We sell battle toys in packs of two, and next season's pack needs a new fighter for children of five and up. It is a remote-control boxing robot that drives about and punches by spinning its upper body; the one that is knocked over loses.

1. Volume is 200,000 robots a year. It is a cheap product, and cost matters at every step.
2. At rest it fits a pack space 210 mm wide, 150 mm high and 100 mm deep. It weighs at most 350 g with cells.
3. It drives forward and turns left and right on tables and hard floors, at 0.2 m/s or more on fresh cells. No reverse is needed.
4. The upper body spins endlessly either way, at two turns a second or more, and faces forward again when it stops.
5. While it spins, the fists reach at least 110 mm from the axis of the spin.
6. It stands on a 10 degree slope, facing any way.
7. An arm survives a 15 N blow on the fist. Holding the upper body still under power does no damage.
8. It runs on AA cells at 4.5 V and is rated 4.8 W. Cells are reached only with a tool, and opening the compartment leaves no small loose piece.
9. It obeys our existing infrared handset (38 kHz carrier, five commands: ahead, left, right, spin left, spin right) from all round.
10. It has a light on its front and makes punch sounds.
11. It meets EN 62115 for electric toys.

The maker is an ordinary toy factory with hand assembly lines. It can call on suppliers for plastics, rubber, castings, pressed, turned and formed metal, springs, gears, printing, electronics and standard hardware.

## Design

**What has to spin, and what must not**

The cheapest spin would use the drive wheels alone, one forward and one back. With 50 mm wheels about 76 mm apart and 0.32 m/s at the rim, that gives 0.32 / 0.038 = 8.4 rad/s, or 1.3 turns a second. I need two, and the robot couldn't drive while it punched. So the upper body gets its own motor and a vertical shaft.

Endless turning decides where everything electrical goes. Cells or motors above the waist would need a slip ring, so all of it stays in the base and no wire crosses the waist.

The fists must reach 110 mm, yet the pack allows only 105 mm to each side, so fixed arms are out. A motor in each shoulder brings back the slip ring. Instead each arm hangs on a free hinge 29 mm from the waist axis, and the spin throws it out. At 3.1 turns a second the pull at 80 mm radius is about 19.5² × 0.08 = 30 m/s², three times gravity, so an arm hangs some 70 degrees from plumb. The fist rests about 37 degrees out, so it lifts by roughly 30, as the armour's weight holds it back, and reaches near 120 mm. Stops limit the swing to 0 and 60 degrees: a heel below the hinge bears on a post in the torso, and a tail above it meets a ledge on the same post.

**Standing up in a fight**

Two wheels in front and a skid 53 mm behind the axle give three points that always touch. Three AA cells lie across the tail, 37 mm behind the axle and 18 mm above the floor. I estimate the centre of mass 20 mm behind the axle and 45 mm up. The nearest tipping edge, from a tyre to the skid, is 19 mm away, so it tips at about atan(19/45) = 23 degrees.

**Two wheel drives in a 64 mm base**

Each wheel has a 130-size motor, the cheapest with enough power. End to end, two of them take 2 × 27.3 = 54.6 mm of the 61.6 mm inside the walls, which leaves no room for gears. I lay them across the base one over the other, 15.2 mm apart on their 15 mm flats, pointing opposite ways. Each gear case then holds its own motor's nose and the other motor's tail, and one case moulding serves both sides.

The reduction is 3.2⁴ = 105, in four stages of 10 and 32 teeth, module 0.5. Three stages with 48-tooth gears would give 111, but their case reaches 14.2 mm below the axle and the floor leaves 13.3. Four small stages also let the wheels and the waist share one compound gear, six per robot.

Free speed is 13,000 / 105 = 124 rpm, and at the rated 0.04 N m about 91 rpm, or 0.24 m/s. Grip limits the push: the whole 2.7 N weight on one tyre at a high friction of 1 gives 2.7 × 0.025 = 0.07 N m, and the motor stalls at 0.15. At stall the last mesh carries 0.15 / 0.008 = 19 N, so its larger gear is 3.4 mm wide where those of the other stages are 2.2.

**The waist, and a child who holds it**

The third motor stands upright ahead of the cells and drives two compound gears and a 48-tooth gear, 49 to 1. That is 265 rpm free and about 190 rpm at 0.02 N m, or 3.1 turns a second.

A held torso would stall this train, and a hit on a fist would drive it backwards with far more torque than the motor's. So the last gear runs free on the shaft and drives through a plate with four 25 degree ramps. The spring gives about 2.4 N/mm × 3.5 mm = 8.4 N. I expect slip near 0.045 N m, between 0.035 and 0.062 as friction varies, against a motor stall of 0.07. On weak cells the stall drops to about 0.056, so a sticky clutch may not slip; a resettable fuse in the motor's supply is the second guard.

The shaft is 4 mm steel in two acetal bushes with their centres 18 mm apart. The worst 15 N blow comes slantwise from below and outside, with the arm on its upper stop and the fist about 105 mm from the axis and 67 mm above the upper bush: 15 × 125 / 6.3 = 298 MPa at that bush, and an estimated 420 MPa across the hole for the clutch's cross pin. Hardened to class 8.8, still to be specified, the steel yields at 640 MPa; the hole's edge sees about twice the mean, so its life under repeated blows has to be worked out. I have the shaft cold headed, since turning its 8 mm collar from bar would cut away three quarters of the metal along most of its length. A cam on the torso's hub presses a switch once a turn, so the controller knows where the front is and brakes the motor by shorting it.

**Materials and processes**

At 200,000 a year every plastic piece is injection moulded. Shells are ABS, mostly 1.2 mm thick, and 1.5 mm over the cell bay. The upper arms are PC-ABS, because a 15 N blow gives an estimated 40 MPa in the strut, too near the yield of plain ABS. Gears, clutch and bushes are acetal. The band that the infrared passes through and the badge's housing and lens are polycarbonate, and the tyres are TPE. Cell contacts are stamped from mild steel strip and nickel plated.

The torso splits on the plane of the waist axis. Closing its halves with four screws traps the hub's flange, the head's neck and both hinge pins, so none of these needs its own fastener to the torso. Self-tapping screws are all 2.3 mm, in three lengths.

**Wiring**

Current runs from the cells through a 3 A slide switch to one board on the roof of the cell bay. I estimate 2.2 A with all three motors stalled. The wheels need only forward drive, so each has a single transistor; the waist has a full bridge. Each motor has its own resettable fuse. The two wheel motors' plugs are alike and wired alike, so a swap only exchanges left and right; every other plug fits one socket. Two receivers look out through the band, one to the front left and one to the rear right. A red and a blue lamp light the badge, and a 29 mm speaker stands behind the rear vents.

**Building and opening it**

The gearboxes are built on the bench. The wheel gearbox, board, speaker and waist gearbox go into the open chassis from above, with the leads plugged in from the same side; the wheels go on from the sides. The deck drops on and is held by four screws from inside the cell bay. Hub, torso, head and arms follow, then the glued plates and the shoulder armour, which clips over the arm screws. The cells and their door come last; the door has one screw that stays captive in it.

**Check against the brief**

- Pack space: met, at about 188 wide, 131 high and 90 mm deep against 210, 150 and 100.
- Mass: the budget is 275 g with cells; the walls as drawn may bring it to about 316 g. The limit is 350 g, too near an estimated 316 to call met; the drawn pieces' masses have to be summed, and a robot weighed.
- Driving: 0.24 m/s by calculation against 0.2, met on fresh cells. It turns by driving one wheel.
- Spin: 3.1 turns a second by calculation against 2, met. Stopping face forward is to be tested. So is the spin-up: the tyres resist about 2.7 × 0.62 × 0.8 × 38 = 51 N mm, little more than the clutch's nominal 45, so the base may twist on a slippery table; the controller must start the spin gently.
- Reach: about 120 mm by estimate; to be tested.
- Slope: about 23 degrees by estimate; to be tested.
- 15 N blow: to be tested, with the glued elbow and the stops in the path.
- Held torso: to be tested on fresh and weak cells, once a softer spring brings the clutch's highest slip under 0.056 N m.
- Power: 4.5 V met by three 1.5 V cells; the estimated 1.1 A in use gives 4.95 W, so the controller must limit it to 1.06 A. The 4.8 W rating is to be measured in play.
- Cell access: met; the door's screw takes a screwdriver, and its M2.5 thread can't drop through the door's 2.1 mm hole.
- Handset: the 38 kHz carrier is met, and every command has its drive; the controller's software is still to be written. Reception from all round is to be tested, since two receivers leave weaker directions between them; two more, one on each side, would fill them.
- Light and sound: the lamps and the speaker are there; the software has still to switch the lamps and make the punch sounds.
- EN 62115: to be tested.
- Cost: not costed.

Two points stay open. On their lower stops the fists pass the fenders by 1.3 mm, perhaps 0.3 with all play taken up; more room would make the robot wider or taller, which the pack allows, so the lower stops must hold the arms further out. The armour should need about 20 N to pull straight off but only about 4 N at its tip, so it will come off in rough play and has to be clipped back on. I have to ask the buyer whether that will do; if not, the tabs need deeper barbs.

design.py (build123d, millimetres) builds the pieces and their assembly, and ends with product, the parts list, where each made piece names the folder of its shop programs. Its other words: bodies: what moves as one, the first standing still; joins: how the copies of a body hold; joints: a tree, each at 0 in the pose drawn; holds_by: the pair that keeps a setting, or hand, or load; stops: copies that meet at the end of a range; couples: gears, screws, belts and cables; followers: pushed along until they touch; rolls: how it runs on the floor; springs: their two ends; cables: drawn only; order: each copy with the way it comes from, and how far; show: about six seconds of the product at work; along: threaded on before the wire is fixed; yearly: how many are made in a year; spec: the ratings, loads, sizes and flows of such a product; drives: what moves each axis; tools: tool points with their payload. Part 1 of 3:

FILE: design.py
"""Remote-control boxing robot: two driven wheels, a spinning torso and two arms that fly out with the spin."""
import math
from functools import cache

from build123d import *


# ---- Mouldings and their screws
SKIN, WALL = 1.2, 1.5  # shells; walls that carry screws and pins
DRAFT, CORE_DRAFT, RIB_DRAFT = 1, 0.6, 0.55
SCREW, PILOT, CLEAR, HEAD_ROOM, BOSS = 2.3, 1.8, 2.6, 5, 4.8  # 2.3 mm cross-head tapping screws
GRIP, PIN_GRIP, BUSH_GRIP = 0.04, 0.03, 0.09  # interference of pressed parts, gear pins and bushes; each is also knurled, barbed or shut in
GLUE_GAP = 0.1
CORNER_R = SKIN / 2  # inside corners between walls
SHUT_OFF = 4  # lean of the faces on which a mould's halves close

# ---- Axes
AXLE_Z = 25
WAIST_Y = 25
SHOULDER_X, SHOULDER_Z = 29, 115
SHOULDER_SWING = 60

# ---- Wheels
TYRE_R, TYRE_WIDTH, TYRE_FACE_X = 25, 10.5, 43.5
TREAD_RIBS, TREAD_DEPTH = 140, 0.4
TYRE_DIMPLES, TYRE_DIMPLE_R, TYRE_DIMPLE_D = (25, 145, 265), 22.9, 1.5
DISC_R, DISC_DOME = 21.5, 5
RIM_R, RIM_DEPTH = 23.3, 9.5
TYRE_STRETCH, TYRE_LIP, TYRE_BEAD = 0.5, 1.4, 0.8
HUB_HEX, HUB_FLOOR = 5.6, -1.2
DISC_ARC_R, DISC_ARC_SPAN = 16, 180
WHEEL_POSE = {1: 275, -1: 115}

# ---- Base
HALF_WIDTH, NOSE_Y, TAIL_Y = 32, -25.2, 60.5
SPLIT_Z, FLOOR_Z, KEEL_Z, TAIL_Z = 28, 10.5, 8.2, 17.5
CHIN_RISE = 2.6  # of the floor, from the axle to the nose
BAY_FRONT_Y, BAY_HALF = 15, 29.3
ROOF_Z = SPLIT_Z - WALL
BASE_PLAN = [(HALF_WIDTH, NOSE_Y, 2.5), (HALF_WIDTH, TAIL_Y, 2.5)]
DECK_LINE = [(-2, 20), (TAIL_Y + 0.2, 20), (TAIL_Y - 0.3, 35.5, 7), (36, 45, 80), (-2, 53)]
ARCH_LINE = [(33, 26), (26, 38.5), (17.5, 48), (7, 53), (-5, 54.2), (-15.7, 51.2), (-23, 44), (-27.3, 33.8), (-28.8, 24), (-28, 13)]
FENDER_X, FENDER_CROWN = 40.5, 1.5  # fenders and apron fall that far toward their edges, where the fists pass over them
FENDER_PLAN = [(FENDER_X + 0.4, -40), (FENDER_X + 0.4, 14, 25), (37.5, 24.5, 25), (30, 35)]
APRON_OUTLINE = [(15, 15.4, 3), (28, 19.5, 18), (38, 28, 18), (FENDER_X, 40, 25), (FENDER_X, 60)]
PANEL_LINE = [(-9, 52), (-18.4, 44.6), (-23.8, 37.2), (-26.7, 29), (-27.7, 21), (-26.6, 12)]
PANEL_OUTLINE = [(9.2, 10), (6, 33, 30), (9.4, 52)]
DOOR_HALF, SKID_Y = 29.5, 53
DOOR_CHANNEL, TAB_NICK = (10.5, 47, 0.6), (7, 12.7, 13.5)  # half width, front end, depth; half width, bottom, top
DOOR_SCREW_Y, DOOR_SLIDE = 10.2, 2
DOOR_SCREW, DOOR_SCREW_NECK, DOOR_EAR_HOLE = (2.5, 8), (1.8, 5), 2.1  # the thread is run through the ear's tight hole once, and then can't drop out
DOOR_EAR_Y, GATE_ROOM = DOOR_SCREW_Y - 4, 0.8  # the ear's end, and the room before it for the gate's vestige
NUT, NUT_Z = (5, 2), 13  # ISO 4032 M2.5
LATCH_TAB = [(10, 11.5), (10, 14.5), (7, 14.5), (7, 19)]
TAIL_SCREWS = [(s * 26.4, 56.7) for s in (1, -1)]
BAY_SCREWS = [(s * 26.4, 17.3) for s in (1, -1)]

# ---- Turret, about the waist axis
TURRET_R, TURRET_Z, TURRET_MOUTH_R = 31, 53.5, 27.3
TURRET_ROWS = [(TURRET_Z, TURRET_R, TURRET_R, 0), (39, 32.7, 31.3, 1.4), (30, 32.85, 31.45, 1.4)]  # height, half length, half width, set back
REAR_PANEL, REAR_PANEL_R = [(10.8, 30), (10.8, 41.3), (14.7, TURRET_Z + 1)], 22.5
REAR_PANEL_ROWS = [(TURRET_Z, 33.4), (41.5, 34.8), (30, 35)]  # height, reach
REAR_VENTS, SIDE_VENTS, VENT_WIDTH = (2.8, 5.6), (17, 19.2, 21.4, 23.6), 1.1
VENT_FOOT, VENT_TOP, MIDDLE_VENT_TOP = 36.3, 48.5, 43.6
BAND_R, BAND_TOP_R, BAND_LIP_Z, BAND_TOP_Z = 31.5, 27, 54.6, 59.2
BAND_RIBS, BAND_FLAT, BAND_FLAT_R, BAND_FLAT_Z = 108, 25, 26.2, 55.3
CAP_Z, STEP_R, STEP_Z = 62, 17, 65.5
STEP_SLOTS, CAP_SLOTS, SLOT_WIDTH = (8.4, 10.6, 12.8, 15), (19.3, 21.9), 1.2
STEP_SECTORS, CAP_SECTORS = ((43, 95), 42), ((50, 70.5, 92, 112.5), 17.5)  # starts and span
CAP_SCREWS = [(18, 12), (-20.8, 7.6), (11.5, -19)]
KNOB_Y, KNOB, KNOB_TOP, OFF_MARK_X = 28, 3, 58.3, 5.6  # the power switch

# ---- Badge, in its own leaning plane
BADGE_LEAN, BADGE_DEPTH, BEZEL = 20, 7.5, 1.8
BADGE_CENTRE = (0, -13.7, 59.2)
BADGE_SIZE, LENS_SIZE, LENS_RISE = (16.8, 15.4, 7.4), (12, 9.2, 5), 0.5  # half width, half height, corner
BADGE_SCREWS = [(s * 6, -11.6) for s in (1, -1)]
APRON_SCREWS = [(s * 20, -11) for s in (1, -1)]
BULKHEAD, BADGE_WALL = 2.2, 1.2
LAMP_BOARD, LAMP_BOARD_AT, LAMP_PADS_Y = (26, 12, 0.8), (0, -3, -5.5), -7.4
LAMP_PEG_X, LAMP_PEG_D, LENS_FOOT_X = 5.6, 1.6, 11.4
PLUG_WINDOW = (4.2, 2.4)  # half width and half height; the lamp lead's JST PHR-3 plug, 7.8 x 4.5, goes through

# ---- Torso, about the waist axis; the front half lies toward -y
NECK_Z, NECK_R, TRUNK_TOP, TRUNK_DEPTH = 66.4, 16, 102.5, 19
TRUNK_OUTLINE = [(20, 73.5, 4.5), (23.5, 81), (28, 92, 8), (28.5, TRUNK_TOP, 4.5)]
POD_OUTLINE, POD_DEPTH = [(22, 86), (32, 87, 4), (35.5, 95, 8), (35.5, TRUNK_TOP, 2), (22, TRUNK_TOP)], 7.2
FIN_OUTLINE, FIN_Y = [(19, 79), (24.5, 81), (24, 72, 6), (21.3, 63.5, 0.6), (19.3, 70)], (6, 9.5)
HIP_OUTLINE, HIP_DEPTH = [(19.4, 71.2), (21.6, 71.2, 0.4), (21.6, 72.6, 0.4), (20.8, 72.6), (20.8, 76.6), (19.4, 76.6)], 11  # a skirt with a lip under each flank
LUG_OUTLINE, FORK_GAP = [(19, 101.5), (34.5, 101.5), (34.3, 120.3, 5), (24, 120.3, 3), (21.3, 116, 1)], 7.2
TORSO_SCREWS = [(s * x, z) for s in (1, -1) for x, z in ((22, 96), (12, 79.5))]
PLATE_PEGS, PEG = [(s * 8, 91) for s in (1, -1)], 3
PLATE_OUTLINE = [(6, 77.3), (7, 76), (13.3, 75.3), (15, 71), (17.8, 70.8, 1), (24.8, 81.5, 6), (27, 87.6, 0.8), (21.3, 92, 7), (20, 103.6, 1.5), (15.3, 103.6, 1), (14.3, 101)]
PLATE_LINE = [(-10, 68), (-21.1, 68), (-27, 77.5), (-28.7, 90.5, 2), (-24.5, 105), (-10, 105)]  # its lowest facet falls back to swing clear of the badge
BACK_OUTLINE, BACK_DEPTH = [(18.8, 73, 1.5), (19.6, 80), (25.4, 81, 1), (30.4, 85.4, 1.2), (27, 96.5, 2), (19, 102.3, 2)], 4.8
COLLAR_OUTLINE, COLLAR_DEPTH = [(14, 101.8), (22.6, 101.8), (22.6, 109.4, 0.6), (21, 109.4, 0.5), (19.4, 103.6, 6)], 13.5
PLATE_FLAT, PLATE_SWEEP, PLATE_BACK = 13, 4.6, -19.5
HINGE_PIN = (2.5, 12)

# ---- Head: depth from the seam, half width, bottom, top
HELMET_ROWS = [(0, 15.4, 104.4, 128.5), (6, 15.2, 104.5, 128.1), (11, 14.2, 104.7, 127), (15, 11.8, 105.2, 125.6), (17.6, 8, 107, 124.4), (18.6, 4.5, 110, 123.3)]
SKULL_ROWS = [(0, 15.4, 104.4, 128.5), (5, 15, 104.5, 128.2), (9, 13.8, 105, 127), (12, 11.5, 106.5, 125), (13.8, 7.5, 109.5, 121.5), (14.4, 4, 112.5, 118.5)]
HEAD_FULLNESS = 3.4
VISOR_PLAN = [(15, 5), (13.8, -9.2, 4), (5.6, -16.2, 12)]
JAW_PLAN = [(13, 5), (13, -12.4), (5, -17.4, 9)]
VISOR_OUTLINE = [(9, 103), (9.3, 112), (13.6, 116.5), (13, 122.6), (4.6, 121.4)]
CHEEK_OUTLINE = [(9.4, 105.2), (13.6, 105.6, 1), (15.9, 111, 1), (15.7, 116.5), (12.4, 113.6), (9.6, 111.5)]
EAR_OUTLINE = [(11.4, 124), (14, 110), (16.4, 112, 1), (16.2, 122.5, 3), (13.4, 128.8, 1), (11.4, 129, 0.6)]
HEAD_NECK, HEAD_NECK_DEPTH, HEAD_SCREW_Z = 6, 5, 116

# ---- Arm, about the shoulder hinge
STRUT_D, STRUT_R, STRUT_CENTRE, STRUT_SWEEP = 6.6, 39, (-1.5, -39.5), 68  # on their stops the fists pass 1.3 clear of the fenders
STRUT_GROOVE = (1.8, 2, 17.5)  # width, depth and start
ARM_HUB_D, ARM_HUB_WIDTH = 9, 6.8
ARM_NECK = [(0, -4.3), (9, -5.2), (17.6, -9.2), (17.6, -1.8), (11, 3), (0, 4.3)]  # deep and square inside the carrier, where a punch twists it most
ARM_CORES, ARM_CORE_D = ((5.2, -2.5), (14.6, -5.5)), 2.2  # place and floor of its core holes
TAIL_ANGLE, TAIL_LENGTH, TAIL_HALF = 100, 9, 2
HEEL_FACE, HEEL_HALF = (4.7, 2.7), 1.5  # top and bottom of its face, up the ledge's post; half its width
CARRIER_SCREW_X, CARRIER_SEAT = 10, 7.5
CARRIER_OUTLINE, CARRIER_HALF = [(-5.6, -7), (20, -7), (19.2, 6, 2), (14.5, 11.5, 2), (-3.4, 11.5, 1.8)], 10.5
ARMOUR_LINE = [(-14.2, -30), (45, -30), (45, -19.5), (16, 13.3, 8), (-2.8, 12.7, 6.5)]
ARMOUR_HEM = [(-20, -10.5), (-8.6, -11.5, 3), (3.4, -28.5, 3), (16.5, -5, 7), (26, -6.8, 20), (34.4, -9.6), (50, -9.6)]
ARMOUR_TIP_X = 35.3
ARMOUR_PLAN = [(-30, 40), (24, 40), (24, 21), (ARMOUR_TIP_X, 13.6, 7)]
ARMOUR_HALF, ARMOUR_FLARE_X, ARMOUR_FLARE_Z = 22.9, 0.27, 0.17
TABS_X, TAB_Y, TAB_THICKNESS, TAB_CATCH_Z = ((5.2, 9.2), (12, 16)), 8, 1, 5  # two pairs, outboard of the torso's lugs: the armour pulls off with about 20 N, or with 4 N at its tip
TAB_BARB, TAB_BACK_ANGLE, ARMOUR_STOP_Y, ARMOUR_RAIL_X = 0.5, 55, 5, 1.8
RIDGE_Y, RIDGE_X, RIDGE_WIDTH = 8, (3, 26.4), 2.6
ELBOW_BEND, ELBOW_SPLAY = 29, 9

# ---- Forearm and fist, along their own axis from the cuff
ELBOW_AT, TENON_D, TENON_FLATS, TENON_LENGTH = (-4.5, 0, 31.2), 6.4, 5.2, 10
FOREARM_ROWS = [(0, 15.8, 13.6), (8, 15, 13), (16, 13.2, 11.7), (22.5, 10.6, 9.7)]  # height, half width, half depth
FOREARM_SHOULDER = [(-20, 12.5), (3, 23.5)]
ELBOW_FIN = [(0, 20), (9, 20), (6.4, 29, 9), (2, 35.2, 2.4), (-1, 33, 1)]
ELBOW_CHEEK = [(-3.4, 19), (3.2, 19), (2.2, 33.6, 3), (-2.4, 32.6, 1.5)]
ELBOW_BLOCK = [(-11.4, 15), (-1, 15), (-1, 24, 4), (-6, 27.8, 2), (-10.8, 29, 2.4)]
SPIGOT = 7
FIST_ROWS = [(1, 17.2, 14.8), (-9, 16.9, 14.6), (-17, 15.4, 13.3), (-22.4, 12, 10.4), (-25.6, 7.4, 6.6), (-26.6, 3.6, 3.4)]
GLOVE_EDGE_X = 2.6
KNUCKLE_BAND = [(6.6, -27.1, 3), (13.2, -23, 2), (15.8, -16.6, 2), (16.1, -3)]
KNUCKLE_FACE = [(-9.8, 0), (1.5, 0), (1.2, -30), (-7, -30), (-9.4, -19, 8)]
THUMB_SIDE = [(1.4, -16.4), (3.6, -14.5, 1.5), (3.8, -6), (2.3, 9.4, 1), (1.2, 10.4)]  # out from the forearm's face, height
THUMB_FACE = [(-5.4, -17, 2.2), (-0.6, -17, 1.5), (-0.4, -6), (-1, 10.2, 0.8), (-5.4, 8, 0.8), (-6.2, -6)]
CUFF_SIZE, CUFF_Z, CUFF_SLANT = (21.4, 19), (-7.4, -0.8), (2.5, 10)
GUARD_OUTLINE = [(-10.6, -7), (8.4, -7), (3.3, 17.2, 1.5), (-9, 11.2, 1.5)]

# ---- Gears and motors
MODULE, PINION_TEETH, WHEEL_TEETH, WAIST_TEETH = 0.5, 10, 32, 48
SHIFT, BACKLASH = 0.3, 0.1
GEAR_WIDTH, GEAR_LENGTH, GEAR_STEP, GEAR_PLAY = 2.2, 5.1, 2.65, 0.2
GEAR_WEB, WAIST_WEB = (3.4, 6, 0.4), (6.4, 10, 1)  # inner and outer radius and depth of the recess between hub and rim
GATE_RECESS = (2.5, GEAR_WEB[1], 0.55)  # the same in a gear's flat face, where it sinks the gate's vestige
OUTPUT_WIDTH = 3.4  # the wheels' last stage bears the stalled motor
PIN_D, WHEEL_PIN_LENGTH, WAIST_PIN_LENGTH, GEAR_BORE = 2, 16, 14, 2.1
MESH = MODULE * (PINION_TEETH + WHEEL_TEETH) / 2
WAIST_MESH = MODULE * (PINION_TEETH + WAIST_TEETH) / 2
STAGE, WAIST_STAGE = WHEEL_TEETH / PINION_TEETH, WAIST_TEETH / PINION_TEETH
MOTOR_D, MOTOR_FLATS, MOTOR_LENGTH, MOTOR_NOSE_D = 20, 15, 25, 6.15  # FA-130 outline
MOTOR_TAIL_D, MOTOR_TAIL, MOTOR_SHAFT = 10, 2.3, (-28.6, 9.4)
MOTOR_HOLE_X, MOTOR_TAG, MOTOR_RPM = 6.2, (6.8, 3.2), 13000
PINION_LENGTH, PINION_SEAT = 4, 1.8

# ---- Wheel gearbox, outward from the middle of the robot with the axle as origin
WHEEL_MOTOR, CASE_FACE, CASE_RIM, CASE_WALL = (-13, 7.6), 13.75, 27.25, 1.35
CASE_SCREWS, CASE_MOUNTS = [(-20.3, 2.8), (-4.5, 10.4)], [(5.5, 10), (5.5, -10)]
GEARBOX_TILT = 5  # nose up, as the floor rises
SLEEVE_D, AXLE_BUSH_D, AXLE_LENGTH, AXLE_START = 7, 10, 16, 12.55

# ---- Waist gearbox, about the waist axis
WAIST_MOTOR, FIRST_GEAR_ANGLE = (0, -19.5), 145
WAIST_FLOOR, WAIST_RIM, WELL_Z, WELL_D = 44, 54.6, 38.4, 10.4
WAIST_SCREWS = [(6.5, -14.4), (9, 13.3), (-13.5, 8.8)]
WAIST_LEGS, WAIST_EAR = [(s * 24.3, 4.7) for s in (1, -1)], (11.4, -13.1)  # two legs on the bay's roof and an ear on the chassis' post
SPACER_D = 3.7  # the bosses on the second pin stand 0.3 clear of the next gears' tips
SHAFT_D, SHAFT_Z, SHAFT_SEAT_D, SHAFT_COLLAR = 4, (36.9, 72), 5, (8, 0.8)
SHAFT_HEX, SHAFT_HEX_Z, HUB_SCREW, SHAFT_TAP = 3.4, 66.5, (2, 6), (1.6, 5.6, 7)  # M2: tap drill, depth of thread and of hole
CLUTCH_R, CLUTCH_PLATE, DRIVE_PIN, DRIVE_PIN_DEPTH = 5.5, 3.2, (1.5, 8), 1.3  # the pin's ends drive the plate, which slides on them
CLUTCH_RAMPS, RAMP_R, RAMP_HEIGHT, RAMP_ANGLE = 4, (3.3, 5.3), 0.6, 25  # slips at 0.045 N m; the motor stalls at 0.07, or 0.056 on weak cells
SPRING_WIRE, SPRING_OUTER, SPRING_COILS, SPRING_FITTED, SPRING_FREE = 0.7, 8, 2.5, 5.5, 9
BUSH_D, BUSH_FLANGE, BUSH_LENGTH, WASHER = 6, 0.8, 3.2, 0.8
CAM_R, CAM_LIFT, HUB_FLANGE, HUB_FLANGE_Z = 4.8, 1.2, (9, 6.8), (NECK_Z + WALL, 70.1)  # the flange fills its slot in the torso
INDEX_SWITCH, INDEX_Y, INDEX_Z = (6, 5, 7), 7.6, 61

# ---- Electrics
CELL_Y, CELL_PITCH, CELL_Z, CELL_LENGTH = 37, 14.6, 18.1, 50.3  # IEC R6 (AA)
CONTACT_X, CONTACT_T, CONTACT_HEAD, CONTACT_TONGUE, CONTACT_FOOT_Z = 27.8, 0.3, 3.2, 5.8, 15
CONTACT_BARB, CONTACT_TAG, CONTACT_EYE_X, CONTACT_EYE_D = 0.15, 5.5, -3.9, 1
CELL_SPRING_WIRE, CELL_SPRING_OUTER, CELL_SPRING_COILS, CELL_SPRING_FREE = 0.5, 5.5, 3, 8.5  # 3.5 to 5.6 N on cells of 49.2 to 50.5
PLUS_RIB, MINUS_RIB, RIB_OVER_CELL = 0.98, 3.5, 4.5  # one passes the plus pip and keeps a reversed cell off; the other stops the cell before its spring is solid
SWITCH_SIZE, SWITCH_Z, SWITCH_TRAVEL, SWITCH_PITCH, SWITCH_LEG_X = (11.6, 5.6, 6), 46.2, 2.2, 2.5, 5.2
BOARD_SIZE, BOARD_AT, BOARD_EAR = (43, 28.5, 1), (0, 28.8, 30.7), (15, -19.8)
BOARD_SCREWS, BOARD_HOLE = [(s * 18.2, 0.9) for s in (1, -1)], 2.7
# Plug series: pitch; height with the plug in; the header's rim beyond the end pins, its front, its back and its height
PH, XH, ZH = (2, 8, 1.95, -2.8, 1.7, 6), (2.5, 9.8, 2.45, -3.4, 2.35, 7), (1.5, 5.6, 1.5, -2.2, 1.3, 4.5)  # JST
MICRO_LATCH, PICOBLADE = (2, 8, 2, -2.15, 1.5, 6), (1.25, 5.7, 1.5, -1.15, 2.05, 4.2)  # Molex
SOCKETS = {"left motor": (-17, -11.2, 2, PH), "waist motor": (-9.8, -11.2, 2, MICRO_LATCH), "right motor": (9.5, -11.2, 2, PH), "lamps": (17.5, -10.2, 3, PH),
           "index": (-9.5, 11.2, 2, ZH), "speaker": (-2.4, 11.2, 2, PICOBLADE), "supply": (17, 11.2, 2, XH)}  # x, y, ways, series; only the wheel motors' are alike, pin for pin
SPEAKER_D, SPEAKER_AT, SPEAKER_TAGS = 29, (0, 48, 42.5), [(9.3, 3.5), (7.4, 6.6)]
SUPPLY_WIRE, POWER_WIRE, SIGNAL_WIRE, RUN_Z = 1.1, 0.9, 0.7, 42.7  # AWG 24, 26 and 30, run under the waist gearbox
ROOF_RUN_Y, ROOF_RUN_Z, WIRE_FORKS = 50.6, 30.1, (-19, 9)  # the supply's leads behind the speaker
RECEIVER_SIZE, RECEIVER_PITCH, RECEIVER_LENS_Z = (5, 2.8, 7), 2.54, 55.6  # Minicast case; the lens stands level with the clear band
RECEIVER_R, RECEIVER_BEARINGS = 22.7, (143, -34)  # about the waist axis


# ======================================================================== sketches and features
def tan(angle):
    return math.tan(math.radians(angle))


def polar(r, angle, about=(0, 0)):
    return (about[0] + r * math.cos(math.radians(angle)), about[1] + r * math.sin(math.radians(angle)))


def bearing(a, b):
    return math.degrees(math.atan2(b[1] - a[1], b[0] - a[0]))


def meeting(a, ra, b, rb):
    """The centre that lies ra from a and rb from b, left of the line from a to b."""
    d = math.dist(a, b)
    return polar(ra, bearing(a, b) + math.degrees(math.acos((ra * ra + d * d - rb * rb) / (2 * ra * d))), a)


def top(z):
    return Plane.XY.offset(z)


def front(y):
    """Sketched in x and z, looking out toward -y."""
    return Plane.XZ.offset(-y)


def side(x):
    """Sketched in y and z, looking out toward +x."""
    return Plane.YZ.offset(x)


def flipped(corners):
    return [(-c[0], *c[1:]) for c in reversed(corners)]


def both(corners):
    """A symmetric outline from its right half."""
    return corners + flipped(corners)


def oblong(u0, u1, v0, v1, r=0):
    return [(u0, v0, r), (u1, v0, r), (u1, v1, r), (u0, v1, r)]


def octagon(half_w, half_h, corner, rise=0):
    return both([(half_w - corner, rise - half_h, 1), (half_w, rise - half_h + corner, 1), (half_w, rise + half_h - corner, 1), (half_w - corner, rise + half_h, 1)])


def hexagon(flats):
    return [polar(flats / math.sqrt(3), 60 * k) for k in range(6)]


def centred(at, half_u, half_v, r=0):
    return oblong(at[0] - half_u, at[0] + half_u, at[1] - half_v, at[1] + half_v, r)


def eased(corners, r):
    """The outline with no corner tighter than r."""
    return [(u, v, max([r, *radius])) for u, v, *radius in corners]


def sketch(plane, corners, inset=0):
    """An outline of corners (u, v) or (u, v, radius), drawn inset inside its lines."""
    points = [Vector(c[0], c[1]) for c in corners]
    turn = math.copysign(1, sum(a.cross(b).Z for a, b in zip(points, points[1:] + points[:1])))
    runs = []
    for k, corner in enumerate(corners):
        u, v = (points[k] - points[k - 1]).normalized(), (points[(k + 1) % len(points)] - points[k]).normalized()
        at = points[k] + Vector(-u.Y - v.Y, u.X + v.X) * (turn * inset / (1 + u.dot(v)))
        if len(corner) > 2 and corner[2]:
            r, half = max(corner[2] - inset * math.copysign(1, turn * u.cross(v).Z), 0.25), math.acos(u.dot(v)) / 2
            runs.append((at - u * r * math.tan(half), at + (v - u).normalized() * r * (1 / math.cos(half) - 1), at + v * r * math.tan(half)))
        else:
            runs.append((at,))
    edges = []
    for run, following in zip(runs, runs[1:] + runs[:1]):
        edges += [Edge.make_three_point_arc(*run)] if len(run) > 1 else []
        edges.append(Edge.make_line(run[-1], following[0]))
    return plane * Face(Wire(edges))


def under_curve(plane, points, inset, closing):
    """The area between a spline, drawn inset inside its points, and the closing corners."""
    curve = Edge.make_spline([Vector(p) for p in points])
    line = [curve @ (k / 16) + (curve % (k / 16)).rotate(Axis.Z, 90) * inset for k in range(17)]
    corners = [line[-1], *map(Vector, closing), line[0]]
    return plane * Face(Wire([Edge.make_spline(line), *(Edge.make_line(a, b) for a, b in zip(corners, corners[1:]))]))


def oval(plane, a, b):
    return plane * Face(Wire(Edge.make_ellipse(a, b)))


def pad(plane, corners, height, draft=0, inset=0, mode=Mode.ADD):
    """An outline extruded from its plane, narrowing by draft."""
    if not draft:
        return extrude(sketch(plane, corners, inset), height, dir=plane.z_dir, mode=mode)
    return loft([sketch(plane, corners, inset), sketch(plane.offset(height), corners, inset + abs(height) * tan(draft))], ruled=True, mode=mode)


def pocket(plane, corners, depth, draft=0, inset=0):
    return pad(plane, corners, depth, draft, inset, Mode.SUBTRACT)


def trim(plane, corners, height, draft=0, inset=0):
    """Keeps what lies inside the extruded outline."""
    return pad(plane, corners, height, draft, inset, Mode.INTERSECT)


def bosses(plane, spots, d, height, draft=0, mode=Mode.ADD):
    """Round bosses of diameter d on their plane, narrowing by draft."""
    seats = [Plane(plane.from_local_coords(tuple(s)), plane.x_dir, plane.z_dir * math.copysign(1, height)) for s in spots]
    rounds = [Solid.make_cone(d / 2, d / 2 - abs(height) * tan(draft), abs(height), s) if draft else Solid.make_cylinder(d / 2, abs(height), s) for s in seats]
    return add(rounds, mode=mode)


def holes(plane, spots, d, depth, draft=0):
    return bosses(plane, spots, d, depth, draft, Mode.SUBTRACT)


def pilots(plane, spots, depth):
    """Cored holes for the tapping screws."""
    return holes(plane, spots, PILOT + 0.1, depth, CORE_DRAFT)


def turned(corners, inset=0, mode=Mode.ADD):
    """A profile of corners (r, z) revolved about z."""
    return revolve(sketch(Plane.XZ, corners, inset), Axis.Z, mode=mode)


def arc_slots(z, radii, width, start, span, depth):
    """Slots along arcs about z."""
    plane = Plane.XZ.rotated((0, 0, start))
    return revolve([sketch(plane, oblong(r - width / 2, r + width / 2, z - depth, z + 0.5)) for r in radii], Axis.Z, span, mode=Mode.SUBTRACT)


ORIGIN = [(0, 0)]
ON_WAIST = Pos(0, WAIST_Y, 0)
BADGE = Plane(BADGE_CENTRE, (1, 0, 0), (0, *polar(1, 180 - BADGE_LEAN)))
SEAM = BADGE.offset(-BADGE_DEPTH)
FAR = oblong(-90, 90, -90, 90)
CELLS_Y = [CELL_Y + k * CELL_PITCH for k in (-1, 0, 1)]
WHEEL_PIN = meeting((0, 0), MESH, WHEEL_MOTOR, MESH)
OTHER_MOTOR = (WHEEL_MOTOR[0], -WHEEL_MOTOR[1])
FIRST_PIN = polar(MESH, FIRST_GEAR_ANGLE, WAIST_MOTOR)
SECOND_PIN = meeting(FIRST_PIN, MESH, (0, 0), WAIST_MESH)
ELBOW = polar(STRUT_R, 90 - STRUT_SWEEP, STRUT_CENTRE)
WHEEL_GEARS = [CASE_FACE + WALL + GEAR_PLAY + k * GEAR_STEP for k in range(4)]
WAIST_GEARS = [WAIST_FLOOR + WALL + GEAR_PLAY + k * GEAR_STEP for k in range(3)]
COLLAR_Z = WAIST_GEARS[2] + GEAR_WIDTH + GEAR_PLAY
SPRING_TOP = WAIST_GEARS[2] - CLUTCH_PLATE
CLIP_TOP = SPRING_TOP - SPRING_FITTED - WASHER
THRUST_Z = WAIST_RIM + BUSH_LENGTH + BUSH_FLANGE
HUB_Z = THRUST_Z + WASHER


def in_base(spots):
    """Places about the waist axis, as the base has them."""
    return [(s[0], s[1] + WAIST_Y, *s[2:]) for s in spots]


def elbow_place(hand):
    """The elbow of the left (1) or right (-1) arm, with z up the forearm."""
    return Pos(hand * ELBOW[0], 0, ELBOW[1]) * Rot(-ELBOW_BEND, 0, 0) * Rot(0, -hand * ELBOW_SPLAY, 0) * Rot(0, 0, 90 - 90 * hand)


# ======================================================================== base
RIM_LINE = [(BAY_FRONT_Y - WALL, FLOOR_Z), (TAIL_Y, TAIL_Z)]
RIM_BEYOND = (TAIL_Y + 10, TAIL_Z + 10 * (TAIL_Z - FLOOR_Z) / (TAIL_Y - RIM_LINE[0][0]))
BAY_PLAN = oblong(-BAY_HALF, BAY_HALF, BAY_FRONT_Y - 0.1, TAIL_Y - SKIN - 0.1)
BOARD_POSTS = [(x + BOARD_AT[0], y + BOARD_AT[1]) for x, y in BOARD_SCREWS]
BASE_SCREWS = TAIL_SCREWS + BAY_SCREWS + in_base(WAIST_LEGS)  # all in the cell bay
SWITCH_AT = (0, WAIST_Y + KNOB_Y)
SWITCH_LEGS = [(s * SWITCH_LEG_X, SWITCH_AT[1]) for s in (1, -1)]
PLUS_ENDS = list(zip((-1, 1, -1), CELLS_Y))  # side and place of each cell's plus pip
MOUNT_HOLE = polar(math.hypot(*CASE_MOUNTS[1]), bearing((0, 0), CASE_MOUNTS[1]) - GEARBOX_TILT, (0, AXLE_Z))
NOTCH_R = AXLE_BUSH_D / 2 + 0.1
AXLE_NOTCH = both([(NOTCH_R * tan(45 - SHUT_OFF / 2), AXLE_Z - NOTCH_R, AXLE_BUSH_D / 2), (NOTCH_R + (SPLIT_Z - AXLE_Z) * tan(SHUT_OFF), SPLIT_Z)])
CONTACT_SLOTS = [(1, CELLS_Y[0], 0), (1, CELL_Y + CELL_PITCH / 2, CELL_PITCH), (-1, CELL_Y - CELL_PITCH / 2, CELL_PITCH), (-1, CELLS_Y[2], 0)]  # side, middle, span


@cache
def chassis_tub(inset=0):
    with BuildPart() as tub:
        pad(top(SPLIT_Z + inset), both(BASE_PLAN), -25, DRAFT, inset)
        trim(side(-40), [(NOSE_Y - 1, 40), (NOSE_Y - 1, 21), (-20.5, FLOOR_Z + 2.2, 6), (0, FLOOR_Z, 20), RIM_LINE[0], RIM_BEYOND, (RIM_BEYOND[0], 40)], 80, inset=inset)
    return tub.part


@cache
def chassis_keel(inset=0):
    with BuildPart() as keel:
        stations = [(RIM_LINE[0][0] - inset, 0), (0.5, 0), (NOSE_Y - 1, CHIN_RISE)]
        loft([sketch(front(y), both([(16.2, KEEL_Z + rise, 1 + inset), (19, FLOOR_Z + 0.5 + rise), (19, 24)]), inset) for y, rise in stations], ruled=True)
        trim(side(-40), [(NOSE_Y + 0.15, 26), (NOSE_Y + 0.3, 15.5, 3), (-20.8, KEEL_Z), (-20.8, 0), (30, 0), (30, 26)], 80, inset=inset)
        if inset == SKIN:
            fillet([e for e in keel.edges().filter_by(Axis.X) if e.center().Z < 13 and abs(e.center().Y) > 5], CORNER_R)
    return keel.part


@cache
def chassis_room(inset=SKIN):
    """The open tub ahead of the cell bay."""
    with BuildPart() as room:
        add(chassis_tub(inset))
        trim(top(40), oblong(-50, 50, -50, BAY_FRONT_Y - inset - 0.1), -35, CORE_DRAFT)
        if inset == SKIN:
            floor = [e for e in room.edges() if abs(e.center().X) > 25 and e.bounding_box().max.Z < 21]
            fillet(floor + [e for e in room.faces().sort_by(Axis.Y)[-1].edges() if e.center().Z < ROOF_Z], CORNER_R)
        add(chassis_keel(inset))
    return room.part


@cache
def cell_bay():
    """Its corners are round, but for the seats of the four screws in them."""
    with BuildPart() as seats:
        pad(top(FLOOR_Z), BAY_PLAN, ROOF_Z - FLOOR_Z, CORE_DRAFT)
        bosses(top(ROOF_Z), TAIL_SCREWS + BAY_SCREWS, HEAD_ROOM, -WALL, mode=Mode.INTERSECT)
    with BuildPart() as bay:
        pad(top(FLOOR_Z), BAY_PLAN, ROOF_Z - FLOOR_Z, CORE_DRAFT)
        fillet(bay.edges().filter_by_position(Axis.Z, FLOOR_Z + 1, ROOF_Z), CORNER_R)
        add(seats.part)
    return bay.part


def make_chassis():
    motor, post, legs = in_base([WAIST_MOTOR]), in_base([WAIST_EAR]), in_base(WAIST_LEGS)
    motor_tail = WAIST_FLOOR - MOTOR_LENGTH - MOTOR_TAIL
    ear_z, nut_top, nut_rim, (nick, nick_low, nick_high) = KEEL_Z + WALL + 0.1, NUT_Z + NUT[1], motor_tail - 0.3, TAB_NICK
    with BuildPart() as tab:  # T-shaped, for the door
        pad(top(SPLIT_Z), both(BASE_PLAN), -25, DRAFT)
        trim(front(TAIL_Y), both(LATCH_TAB), 3)
        pocket(front(TAIL_Y), oblong(-nick, nick, nick_low, nick_high), 0.7)
    with BuildPart() as chassis:
        add([chassis_tub(), chassis_keel(), tab.part])
        add([chassis_room(), cell_bay()], mode=Mode.SUBTRACT)
        for s, y in PLUS_ENDS:  # pads that keep the cells down, ribs at their ends, and the signs of their poles
            pad(top(ROOF_Z), centred((0, y), 18, 0.6), CELL_Z + 7.45 - ROOF_Z)
            for end, rib in ((s, PLUS_RIB), (-s, MINUS_RIB)):
                pad(top(ROOF_Z), oblong(end * (CONTACT_X - rib), end * CONTACT_X, y - 1.1, y + 1.1), CELL_Z + RIB_OVER_CELL - ROOF_Z, RIB_DRAFT)
                for way in (1, -1):
                    pad(top(ROOF_Z), centred((end * (CONTACT_X + CONTACT_T + 1), y + way * 2.3), 1, 0.55), CELL_Z - 1 - ROOF_Z, RIB_DRAFT)
                pad(top(ROOF_Z), centred((end * 21.2, y), 0.5, 2), -0.3)
            pad(top(ROOF_Z), centred((s * 21.2, y), 2, 0.5), -0.3)
        # seat of the waist motor, open behind for the door's nut
        bosses(top(KEEL_Z + 1), motor, MOTOR_TAIL_D + 2.7, motor_tail + 1.5 - KEEL_Z - 1, DRAFT)
        holes(top(motor_tail + 2), motor, MOTOR_TAIL_D + 0.3, ear_z + WALL - motor_tail - 2, DRAFT)
        for s in (1, -1):
            pad(top(ear_z + 1), centred((s * 4.4, motor[0][1] - 1), 1, 0.6), motor_tail - 0.1 - ear_z - 1, RIB_DRAFT)
        pocket(top(nut_top), oblong(-3.4, 3.4, DOOR_SCREW_Y - 2, DOOR_SCREW_Y + 3), 4, -DRAFT)
        # recess for the door's ear, slot for its screw and pocket for the nut, which rises to the motor's tail and so shuts the nut in
        pad(top(KEEL_Z + 1), oblong(-6.6, 6.6, DOOR_EAR_Y - GATE_ROOM - 1.4, BAY_FRONT_Y - WALL), ear_z + WALL - KEEL_Z - 1, DRAFT)
        for reach, z in ((3.55, nut_top), (2, nut_rim)):
            pad(top(ear_z + 1), oblong(-4, 4, DOOR_SCREW_Y - reach, BAY_FRONT_Y - 1), z - ear_z - 1, RIB_DRAFT)
        pocket(top(KEEL_Z), oblong(-5.2, 5.2, DOOR_EAR_Y - GATE_ROOM, BAY_FRONT_Y + 1), ear_z - KEEL_Z)
        pocket(top(ear_z), centred((0, DOOR_SCREW_Y + DOOR_SLIDE / 2), 1.45, 1.45 + DOOR_SLIDE / 2, 1.4), NUT_Z - ear_z, CORE_DRAFT)
        pocket(top(NUT_Z), [(x, y + DOOR_SCREW_Y) for x, y in hexagon(NUT[0] - 2 * GRIP)], NUT[1])
        pocket(top(nut_top), [(x, y + DOOR_SCREW_Y) for x, y in hexagon(NUT[0] + 0.05)], nut_rim - nut_top, -RIB_DRAFT)
        # post for the waist gearbox's ear, cored from below, and rings for its legs
        bosses(top(KEEL_Z + 1), post, BOSS + 0.4, WAIST_FLOOR - KEEL_Z - 1, RIB_DRAFT)
        holes(top(KEEL_Z), post, 3.1, WAIST_FLOOR - 8.4 - KEEL_Z, RIB_DRAFT)
        pocket(top(FLOOR_Z), centred((post[0][0], BAY_FRONT_Y), 3, WALL), -3)
        pocket(top(ROOF_Z), oblong(post[0][0] - 1, post[0][0] + 1, post[0][1], BAY_FRONT_Y + 1), KEEL_Z - ROOF_Z, -RIB_DRAFT)
        pilots(top(WAIST_FLOOR), post, -7.2)
        bosses(top(SPLIT_Z), legs, BOSS + 2.1, WALL)
        holes(top(SPLIT_Z), legs, BOSS + 0.1, WALL, -4)
        # posts for the power switch, and forks for the supply's leads
        for x, y in SWITCH_LEGS:
            pad(top(SPLIT_Z), centred((x, y), 1.8, 1.7), SWITCH_Z - SPLIT_Z, RIB_DRAFT)
            fillet(chassis.edges(Select.LAST).group_by(Axis.Z)[0], CORNER_R)
        holes(top(SWITCH_Z), SWITCH_LEGS, 1.3, -3, CORE_DRAFT)
        for x in WIRE_FORKS:
            pad(top(SPLIT_Z), centred((x, ROOF_RUN_Y), 0.6, 1.7), 4, DRAFT)
            pocket(top(ROOF_RUN_Z - 0.7), centred((x, ROOF_RUN_Y), 1, SUPPLY_WIRE / 2), 3)
        # posts for the main board, closed toward the cells
        bosses(top(ROOF_Z), BOARD_POSTS, BOSS, -2.4, DRAFT)
        bosses(top(SPLIT_Z), BOARD_POSTS, BOSS, BOARD_AT[2] - SPLIT_Z, DRAFT)
        bosses(top(SPLIT_Z), [(x, BOARD_AT[1] + y) for x in (-13.4, 13.4) for y in (-13.4, 13.4)], 1.6, BOARD_AT[2] - SPLIT_Z)
        pilots(top(BOARD_AT[2]), BOARD_POSTS, -5.6)
        holes(top(ROOF_Z), BASE_SCREWS, CLEAR, WALL)
        for s in (1, -1):
            # grooved posts for the speaker's rim and lips that locate the deck
            pad(top(SPLIT_Z), oblong(s * 11.5, s * (SPEAKER_D / 2 + 1.6), SPEAKER_AT[1] - 3.5, SPEAKER_AT[1] + 1.5), SPEAKER_AT[2] + 1 - SPLIT_Z, CORE_DRAFT)
            fillet(chassis.edges(Select.LAST).group_by(Axis.Z)[0], CORNER_R)
            pocket(top(SPEAKER_AT[2] + 2), oblong(s * 10, s * (SPEAKER_D / 2 + 0.15), SPEAKER_AT[1] - 2.2, SPEAKER_AT[1] + 0.2), SPLIT_Z - SPEAKER_AT[2] - 2, RIB_DRAFT)
            for y in (24, 46):
                pad(top(SPLIT_Z), oblong(s * (HALF_WIDTH - 2 * SKIN - 0.15), s * (HALF_WIDTH - SKIN - 0.15), y - 3, y + 3), WALL)
            pad(top(SPLIT_Z), oblong(s * 12, s * 20, TAIL_Y - 2 * SKIN - 0.2, TAIL_Y - SKIN - 0.2), WALL)
            # notch for the axle's bush and hole for the gearbox screw
            pocket(side(s * 29), AXLE_NOTCH, s * 4)
            holes(side(s * 29), [MOUNT_HOLE], CLEAR, s * 4)
        for s, y, span in CONTACT_SLOTS:  # slots for the contacts
            half = (span + CONTACT_HEAD) / 2
            pocket(top(ROOF_Z), oblong(s * CONTACT_X, s * (CONTACT_X + CONTACT_T), y - half + GRIP / 2, y + half - GRIP / 2), WALL)
    return chassis.part


DOOR_SECTION = both([(DOOR_HALF, KEEL_Z, 6), (DOOR_HALF + 0.4, 30)])
OVER_RIM = [(0, FLOOR_Z), RIM_LINE[0], RIM_BEYOND, (RIM_BEYOND[0], 40), (0, 40)]


def make_battery_door():
    channel_half, channel_y, channel_depth = DOOR_CHANNEL
    channel, floor = oblong(-channel_half, channel_half, channel_y, TAIL_Y + 2), KEEL_Z + channel_depth
    with BuildPart() as room:
        pad(front(TAIL_Y), DOOR_SECTION, TAIL_Y - BAY_FRONT_Y, inset=SKIN)
        trim(top(TAIL_Z), both([(DOOR_HALF + 0.5, 0), (DOOR_HALF + 0.5, TAIL_Y - 0.2, 3)]), -15, DRAFT, SKIN)
        pocket(top(KEEL_Z), channel, channel_depth + SKIN, inset=-SKIN)
    with BuildPart() as door:
        pad(front(TAIL_Y), DOOR_SECTION, TAIL_Y - RIM_LINE[0][0] - 0.2)
        trim(top(TAIL_Z), both([(DOOR_HALF + 0.5, 0), (DOOR_HALF + 0.5, TAIL_Y - 0.2, 3)]), -15, DRAFT)
        pocket(side(-40), OVER_RIM, 80, inset=-0.1)
        add(room.part, mode=Mode.SUBTRACT)
        pocket(top(KEEL_Z), channel, channel_depth)
        pocket(front(TAIL_Y + 1), both(LATCH_TAB), 4, inset=-0.15)
        pad(top(KEEL_Z), oblong(-5, 5, DOOR_EAR_Y, BAY_FRONT_Y, 1), WALL)  # ear for the screw
        holes(top(KEEL_Z), [(0, DOOR_SCREW_Y)], DOOR_EAR_HOLE, WALL)
        for s in (1, -1):  # ribs under the cells
            pad(top(KEEL_Z + 1), oblong(s * 14, s * 15.2, BAY_FRONT_Y + 3, TAIL_Y - 5), CELL_Z - 7.25 - KEEL_Z - 1)
        loft([sketch(top(floor), centred((0, SKID_Y), 4.8, 4.8, 2.5)), sketch(top(0), centred((0, SKID_Y), 2, 2, 1.5))], ruled=True)  # skid
        fillet(door.edges().group_by(Axis.Z)[0], 0.8)
        holes(top(floor + SKIN), [(0, SKID_Y)], 7, -8.1, 17)
    return door.part


@cache
def arch(inset=0):
    """The crowned sweep of the fenders and the apron, across the whole robot."""
    with BuildPart() as body:
        loft([under_curve(side(x), ARCH_LINE, inset + FENDER_CROWN * abs(x / FENDER_X) ** 3, [(-24, 5), (33, 5)]) for x in range(-45, 46, 15)])
    return body.part


@cache
def rear_panel(inset=0):
    """The raised panel on the back of the turret."""
    with BuildPart() as panel:
        loft([Plane((0, WAIST_Y + reach - REAR_PANEL_R, z - inset * (z == TURRET_Z))) * Face(Wire.make_circle(REAR_PANEL_R - inset)) for z, reach in REAR_PANEL_ROWS], ruled=True)
        trim(front(TAIL_Y + 1), both([(REAR_PANEL[0][0] - inset, 29), (REAR_PANEL[0][0] - inset - 0.4, TURRET_Z)] if inset else REAR_PANEL), 14)
    return panel.part


@cache
def deck_body(inset=0):
    """The deck without its fenders."""
    with BuildPart() as body:
        pad(side(-40), DECK_LINE, 80, inset=inset)
        trim(top(SPLIT_Z - 4), oblong(-HALF_WIDTH, HALF_WIDTH, -40, 80), 40, CORE_DRAFT, inset - 0.04)
        fillet([e for e in body.edges() if abs(e.center().X) > 25 and e.center().Y > 0 and e.center().Z > 24.5], 2.5 - inset)
        loft([oval(Plane((0, WAIST_Y + back, z - inset * (z == TURRET_Z)), (0, -1, 0)), a - inset, b - inset) for z, a, b, back in TURRET_ROWS], ruled=True)
        add(rear_panel(inset))
    return body.part


@cache
def deck_room(inset=SKIN):
    with BuildPart() as room:
        add(arch(inset))
        trim(top(SPLIT_Z - 4), oblong(-HALF_WIDTH, HALF_WIDTH, -40, 22), TURRET_Z - inset - SPLIT_Z + 4, CORE_DRAFT, inset - 0.04)
        fillet([e for e in room.edges() if abs(e.center().X) > 30 and e.center().Z > 40], CORNER_R)
        add(deck_body(inset))
        fillet([e for e in room.edges().group_by(Axis.Z)[-1] if e.center().Y > 20 and e.length > 10], CORNER_R)
    return room.part


@cache
def wheel_wells(inset=SKIN):
    with BuildPart() as wells:
        add(arch(inset))
        pocket(top(0), oblong(-HALF_WIDTH + 0.25, HALF_WIDTH - 0.25, -60, 60), 60, -CORE_DRAFT)
        fillet(wells.edges().sort_by(SortBy.LENGTH)[-2:], CORNER_R)
    return wells.part


@cache
def vents():
    with BuildPart() as slots:
        pad(front(TAIL_Y + 2), oblong(-VENT_WIDTH / 2, VENT_WIDTH / 2, VENT_FOOT, MIDDLE_VENT_TOP), 7)
        for s in (1, -1):
            for x in REAR_VENTS:
                pad(front(TAIL_Y + 2), oblong(s * x - VENT_WIDTH / 2, s * x + VENT_WIDTH / 2, VENT_FOOT, VENT_TOP), 7)
            for x in SIDE_VENTS:
                pad(front(TAIL_Y + 2), oblong(s * x - VENT_WIDTH / 2, s * x + VENT_WIDTH / 2, 32.2 + 0.42 * x, VENT_TOP), 21)
    return slots.part


@cache
def bulkhead_holes():
    """For the badge's screws and its lead's plug; they lie level, for a slide to form them."""
    middle = SEAM.offset(-BULKHEAD / 2)
    with BuildPart() as level:
        for x, y, z in (middle.from_local_coords(at) for at in BADGE_SCREWS + APRON_SCREWS):
            bosses(front(y + 2.2), [(x, z)], 3.3, 4.4)
        _, y, z = middle.from_local_coords((0, LAMP_PADS_Y))
        pad(front(y + 2.5), centred((0, z + 0.4), *PLUG_WINDOW), 5)
    return level.part


KNOB_SLOT = centred((0, KNOB_Y), (KNOB + SWITCH_TRAVEL) / 2 + 0.2, KNOB / 2 + 0.2)  # about the waist axis
KNOB_COLLAR = 1  # round the slot, under the band: it keys the band to the deck and keeps the switch down

def make_deck():
    with BuildPart() as bulkhead:  # carries the badge and the apron
        pad(SEAM, oblong(-HALF_WIDTH + 1, HALF_WIDTH - 1, -14.5, 0), -BULKHEAD)
        pad(top(TURRET_Z - SKIN), oblong(-HALF_WIDTH + 1, HALF_WIDTH - 1, -7, -4), SKIN)  # runs into the roof with a round corner
        fillet(bulkhead.edges().filter_by(Axis.X).filter_by_position(Axis.Z, TURRET_Z - SKIN - 0.1, TURRET_Z - SKIN + 0.1).sort_by(Axis.Y)[0], CORNER_R)
        add(deck_room(SKIN / 2), mode=Mode.INTERSECT)
    with BuildPart() as lugs:  # bosses for the chassis screws
        bosses(top(SPLIT_Z), TAIL_SCREWS + BAY_SCREWS, BOSS, 26, -CORE_DRAFT)
        for x, y in BAY_SCREWS:
            pad(top(SPLIT_Z), oblong(x, math.copysign(HALF_WIDTH, x), y - 1.2, y + 1.2), 26, -CORE_DRAFT)
        for x, y in TAIL_SCREWS:
            pad(top(SPLIT_Z), oblong(x, math.copysign(HALF_WIDTH, x), y, TAIL_Y), 12, -CORE_DRAFT)
        add(deck_room(SKIN / 2), mode=Mode.INTERSECT)
    with BuildPart() as mouth:  # opening for the waist gearbox, the speaker and the knob
        bosses(top(TURRET_Z - 3), [(0, WAIST_Y)], 2 * TURRET_MOUTH_R, 5)
        pocket(top(TURRET_Z - 3), oblong(-30, 30, SPEAKER_AT[1] + 1, 70), 5)
        pad(top(TURRET_Z - 3), in_base([(x, y - 2 * (y < KNOB_Y)) for x, y, _ in KNOB_SLOT]), 5, inset=-KNOB_COLLAR - 0.1)
        holes(top(TURRET_Z - 3), BAY_SCREWS, BOSS + 0.56, 5)
        for spot in CAP_SCREWS:
            pocket(Plane((0, WAIST_Y, TURRET_Z - 3)).rotated((0, 0, bearing((0, 0), spot))), oblong(math.hypot(*spot) - 2.8, 40, -3, 3, 2.5), 5)
    with BuildPart() as deck:
        add(arch())
        trim(top(SPLIT_Z), both(FENDER_PLAN), 30, DRAFT)
        add(deck_body())
        add([deck_room(), wheel_wells()], mode=Mode.SUBTRACT)
        pocket(top(SPLIT_Z), FAR, -30)
        pocket(SEAM, FAR, 60)
        add([bulkhead.part, lugs.part])
        holes(top(TURRET_Z), [(0, WAIST_Y)], 2 * BAND_R + 0.4, 3)
        add(mouth.part, mode=Mode.SUBTRACT)
        add(vents(), mode=Mode.SUBTRACT)
        for s in (1, -1):
            holes(side(s * 29), [(0, AXLE_Z)], AXLE_BUSH_D + 0.2, s * 4)
        pilots(top(SPLIT_Z), TAIL_SCREWS + BAY_SCREWS, 7.2)
        holes(top(TURRET_Z), BAY_SCREWS, 2.6, SPLIT_Z + 8.7 - TURRET_Z, CORE_DRAFT)
        holes(top(TURRET_Z), in_base(CAP_SCREWS), CLEAR, -SKIN)
        add(bulkhead_holes(), mode=Mode.SUBTRACT)
    return deck.part


@cache
def apron_body(inset=0):
    with BuildPart() as recess:
        pad(front(-17), both(PANEL_OUTLINE), 15, -30, -inset / math.cos(math.radians(30)))
        extrude(under_curve(side(-30), PANEL_LINE, inset, [(-24, 5), (0, 5), (0, 52)]), 60, dir=(1, 0, 0), mode=Mode.SUBTRACT)
    with BuildPart() as body:
        add(arch(inset))
        add(recess.part, mode=Mode.SUBTRACT)
    return body.part


def make_apron():
    with BuildPart() as inside:  # cheeks and screw bosses
        for s in (1, -1):
            pad(SEAM, oblong(s * (HALF_WIDTH - 1.3), s * (HALF_WIDTH - 0.2), -40, 5), 25, -RIB_DRAFT)
        pocket(top(SPLIT_Z + 0.15), FAR, -30)
        bosses(SEAM, APRON_SCREWS, BOSS, 20, -DRAFT)
        add(arch(SKIN / 2), mode=Mode.INTERSECT)
    with BuildPart() as apron:
        add(apron_body())
        add(apron_body(SKIN), mode=Mode.SUBTRACT)
        trim(SEAM, FAR, 60)
        trim(front(5), both(APRON_OUTLINE), 45)
        add(inside.part)
        fillet([e for e in apron.edges(Select.NEW) if e.length > 15], CORNER_R)
        pocket(SEAM, octagon(*BADGE_SIZE), 20, -DRAFT, -0.1)
        pilots(SEAM, APRON_SCREWS, 7)
    return apron.part


BAND_PROFILE = [(BAND_R - 2.4, TURRET_Z), (BAND_R, TURRET_Z), (BAND_R, BAND_LIP_Z), (BAND_R - 0.8, BAND_LIP_Z), (BAND_TOP_R - 0.3, BAND_TOP_Z), (BAND_TOP_R - 2.3, BAND_TOP_Z)]


def make_waist_band():
    foot, head = Vector(BAND_R - 0.6, 0, BAND_LIP_Z - 0.4), Vector(BAND_TOP_R - 0.4, 0, BAND_TOP_Z - 0.1)
    rib = Solid.make_cylinder(0.5, (head - foot).length + 0.6, Plane(foot, z_dir=head - foot))
    inner, mouth = BAND_PROFILE[0][0], BAND_PROFILE[-1][0]
    with BuildPart() as shelf:  # over the rear panel
        bosses(top(TURRET_Z), [(0, REAR_PANEL_ROWS[0][1] - REAR_PANEL_R)], 2 * REAR_PANEL_R + 0.3, BAND_FLAT_Z - TURRET_Z)
        trim(top(TURRET_Z), both([(10, 22), (16.2, 35)]), 3)
    with BuildPart() as band:
        turned([(0, TURRET_Z), *BAND_PROFILE[1:-1], (0, BAND_TOP_Z)])
        add([rib.rotate(Axis.Z, 90 + a) for k in range(BAND_RIBS) if BAND_FLAT + 1 < (a := 360 * k / BAND_RIBS) < 359 - BAND_FLAT])
        pocket(top(BAND_TOP_Z), FAR, 3)
        step = [(BAND_FLAT_R, BAND_FLAT_Z), (40, BAND_FLAT_Z), (40, BAND_TOP_Z + 1), (BAND_FLAT_R - 0.15, BAND_TOP_Z + 1)]  # room for a finger at the knob
        revolve(sketch(Plane.XZ.rotated((0, 0, 90 - BAND_FLAT)), step), Axis.Z, 2 * BAND_FLAT, mode=Mode.SUBTRACT)
        add(shelf.part)
        bosses(top(BAND_FLAT_Z), [(OFF_MARK_X, KNOB_Y + 0.5)], 2.6, 0.2)  # the ring that marks off
        holes(top(BAND_FLAT_Z), [(OFF_MARK_X, KNOB_Y + 0.5)], 1.4, 0.2)
        holes(top(TURRET_Z), ORIGIN, 2 * mouth + 0.9, BAND_TOP_Z - TURRET_Z, 2)
        room = [(20, TURRET_Z), (inner, TURRET_Z), (mouth + 1, BAND_TOP_Z - 1.3), (20, BAND_TOP_Z - 1.3)]
        revolve(sketch(Plane.XZ.rotated((0, 0, 93 + BAND_FLAT)), room), Axis.Z, 354 - 2 * BAND_FLAT, mode=Mode.SUBTRACT)
        pad(top(TURRET_Z), KNOB_SLOT, -SKIN, inset=-KNOB_COLLAR)
        pocket(top(TURRET_Z - SKIN), KNOB_SLOT, BAND_FLAT_Z - TURRET_Z + SKIN)
    return band.part


CAP_PROFILE = [(0, BAND_TOP_Z), (BAND_TOP_R - 0.2, BAND_TOP_Z), (BAND_TOP_R - 0.2, BAND_TOP_Z + 0.6), (24.3, CAP_Z), (STEP_R + 0.1, CAP_Z), (STEP_R, STEP_Z, 0.5), (0, STEP_Z)]


def cap_room(inset, mode):
    return turned([(0, BAND_TOP_Z - 1), (BAND_TOP_R - 0.7 - inset, BAND_TOP_Z - 1), (BAND_TOP_R - 0.7 - inset, BAND_TOP_Z), (24.3 - inset / 3, CAP_Z - inset), (STEP_R + 0.1 - inset, CAP_Z - inset), (STEP_R - inset, STEP_Z - inset), (0, STEP_Z - inset)], mode=mode)


def make_turret_cap():
    with BuildPart() as cap:
        turned(CAP_PROFILE)
        cap_room(SKIN, Mode.SUBTRACT)
        bosses(top(CAP_Z - 1), CAP_SCREWS, BOSS, TURRET_Z - CAP_Z + 1, DRAFT)
        for at in CAP_SCREWS:  # ribs that centre the band
            pad(top(CAP_Z - 1).rotated((0, 0, bearing((0, 0), at))), oblong(23.2, BAND_PROFILE[-1][0] + 0.1, -0.6, 0.6), BAND_TOP_Z - CAP_Z - 0.5, DRAFT)
        pilots(top(TURRET_Z), CAP_SCREWS, 7.3)
        pad(top(STEP_Z - 1), oblong(-0.6, 0.6, INDEX_Y + 0.6, INDEX_Y + 4.4), WAIST_RIM + WALL + INDEX_SWITCH[2] + 1.2 - STEP_Z)  # keeps the index switch down
        holes(top(STEP_Z), ORIGIN, 2 * (CAM_R + CAM_LIFT + 0.8), -SKIN)
        for z, radii, (starts, span) in ((STEP_Z, STEP_SLOTS, STEP_SECTORS), (CAP_Z, CAP_SLOTS, CAP_SECTORS)):  # sound slots
            for start in starts:
                arc_slots(z, radii, SLOT_WIDTH, start, span, SKIN + 0.2)
        pad(top(CAP_Z - 1), oblong(-0.6, 0.6, SPEAKER_AT[1] - WAIST_Y - 3.5, SPEAKER_AT[1] - WAIST_Y + 0.8), SPEAKER_AT[2] + SPEAKER_D / 2 - CAP_Z + 1, DRAFT)  # keeps the speaker down
    return cap.part


LENS_FEET = [(s * LENS_FOOT_X, 0) for s in (1, -1)]


@cache
def badge_cup(inset=0):
    with BuildPart() as cup:
        pad(top(-BEZEL + inset), octagon(*BADGE_SIZE), BEZEL - BADGE_DEPTH, 2, inset)
        pocket(side(-20), [(5, -BADGE_DEPTH), (28, 2.5), (28, -20), (-18, -20), (-18, -17.5)], 40, inset=-inset)
    return cup.part


def make_badge_housing():
    floor = BADGE_WALL - BADGE_DEPTH
    pegs = [(s * LAMP_PEG_X, 0) for s in (1, -1)]
    with BuildPart() as housing:
        add(badge_cup())
        add(badge_cup(BADGE_WALL), mode=Mode.SUBTRACT)
        bosses(top(floor), LENS_FEET, 2.2, LAMP_BOARD_AT[2] - floor)  # seats and pegs for the lamp board
        bosses(top(floor), pegs, LAMP_PEG_D - 0.2, LAMP_BOARD_AT[2] + 1.4 - floor)
        holes(top(floor), BADGE_SCREWS, CLEAR, -BADGE_WALL)
        pocket(top(floor), centred((0, LAMP_PADS_Y + 1), *PLUG_WINDOW), -BADGE_WALL)
    return housing.part


def make_badge_bezel():
    rim, window = octagon(*BADGE_SIZE), octagon(*LENS_SIZE, LENS_RISE)
    with BuildPart() as bezel:
        pad(top(-BEZEL), rim, BEZEL - 0.5)
        pad(top(-0.5), rim, 0.5, 40)
        pocket(top(0), rim, -0.6, 30, 1.8)
        pad(top(-0.6), window, 1.1, 35, -2.1)
        pocket(top(-BEZEL), window, 3, inset=-0.1)
        bosses(top(-BEZEL), BADGE_SCREWS, BOSS - 0.3, BEZEL + BADGE_WALL - BADGE_DEPTH, DRAFT)
        pilots(top(BADGE_WALL - BADGE_DEPTH), BADGE_SCREWS, 5.1)
    return bezel.part


def make_badge_lens():
    window = octagon(*LENS_SIZE, LENS_RISE)
    with BuildPart() as lens:
        pad(top(-BEZEL - 1.2), window, 1.2, inset=-1)  # flange
        pocket(top(-BEZEL - 1.2), oblong(-20, 20, -20, LENS_RISE - LENS_SIZE[1]), 1.2)
        pad(top(-BEZEL), window, 1.2)
        pad(top(-BEZEL + 1.2), window, 0.5, 55)
        pocket(top(-BEZEL - 1.2), window, 1.3, inset=1.8)
        bosses(top(-BEZEL - 1.2), LENS_FEET, 2, LAMP_BOARD_AT[2] + LAMP_BOARD[2] + BEZEL + 1.25)  # keep the lamp board down
    return lens.part


# ======================================================================== wheels, z outward from the tyre's face
RIM_SEAT = [(DISC_R, -TYRE_LIP), (RIM_R - 0.1, -TYRE_LIP), (RIM_R, -RIM_DEPTH)]


@cache
def disc_dome(inset=0):
    with BuildPart() as dome:
        with BuildSketch(Plane.XZ):
            with BuildLine():
                ThreePointArc((0, DISC_DOME + 0.15 - inset), (12, 3.2 - inset), (DISC_R - 1.3, -0.6 - inset))
                Polyline((DISC_R - 1.3, -0.6 - inset), (DISC_R - 1.3, -12), (0, -12), (0, DISC_DOME + 0.15 - inset))
            make_face()
        revolve(axis=Axis.Z)
    return dome.part
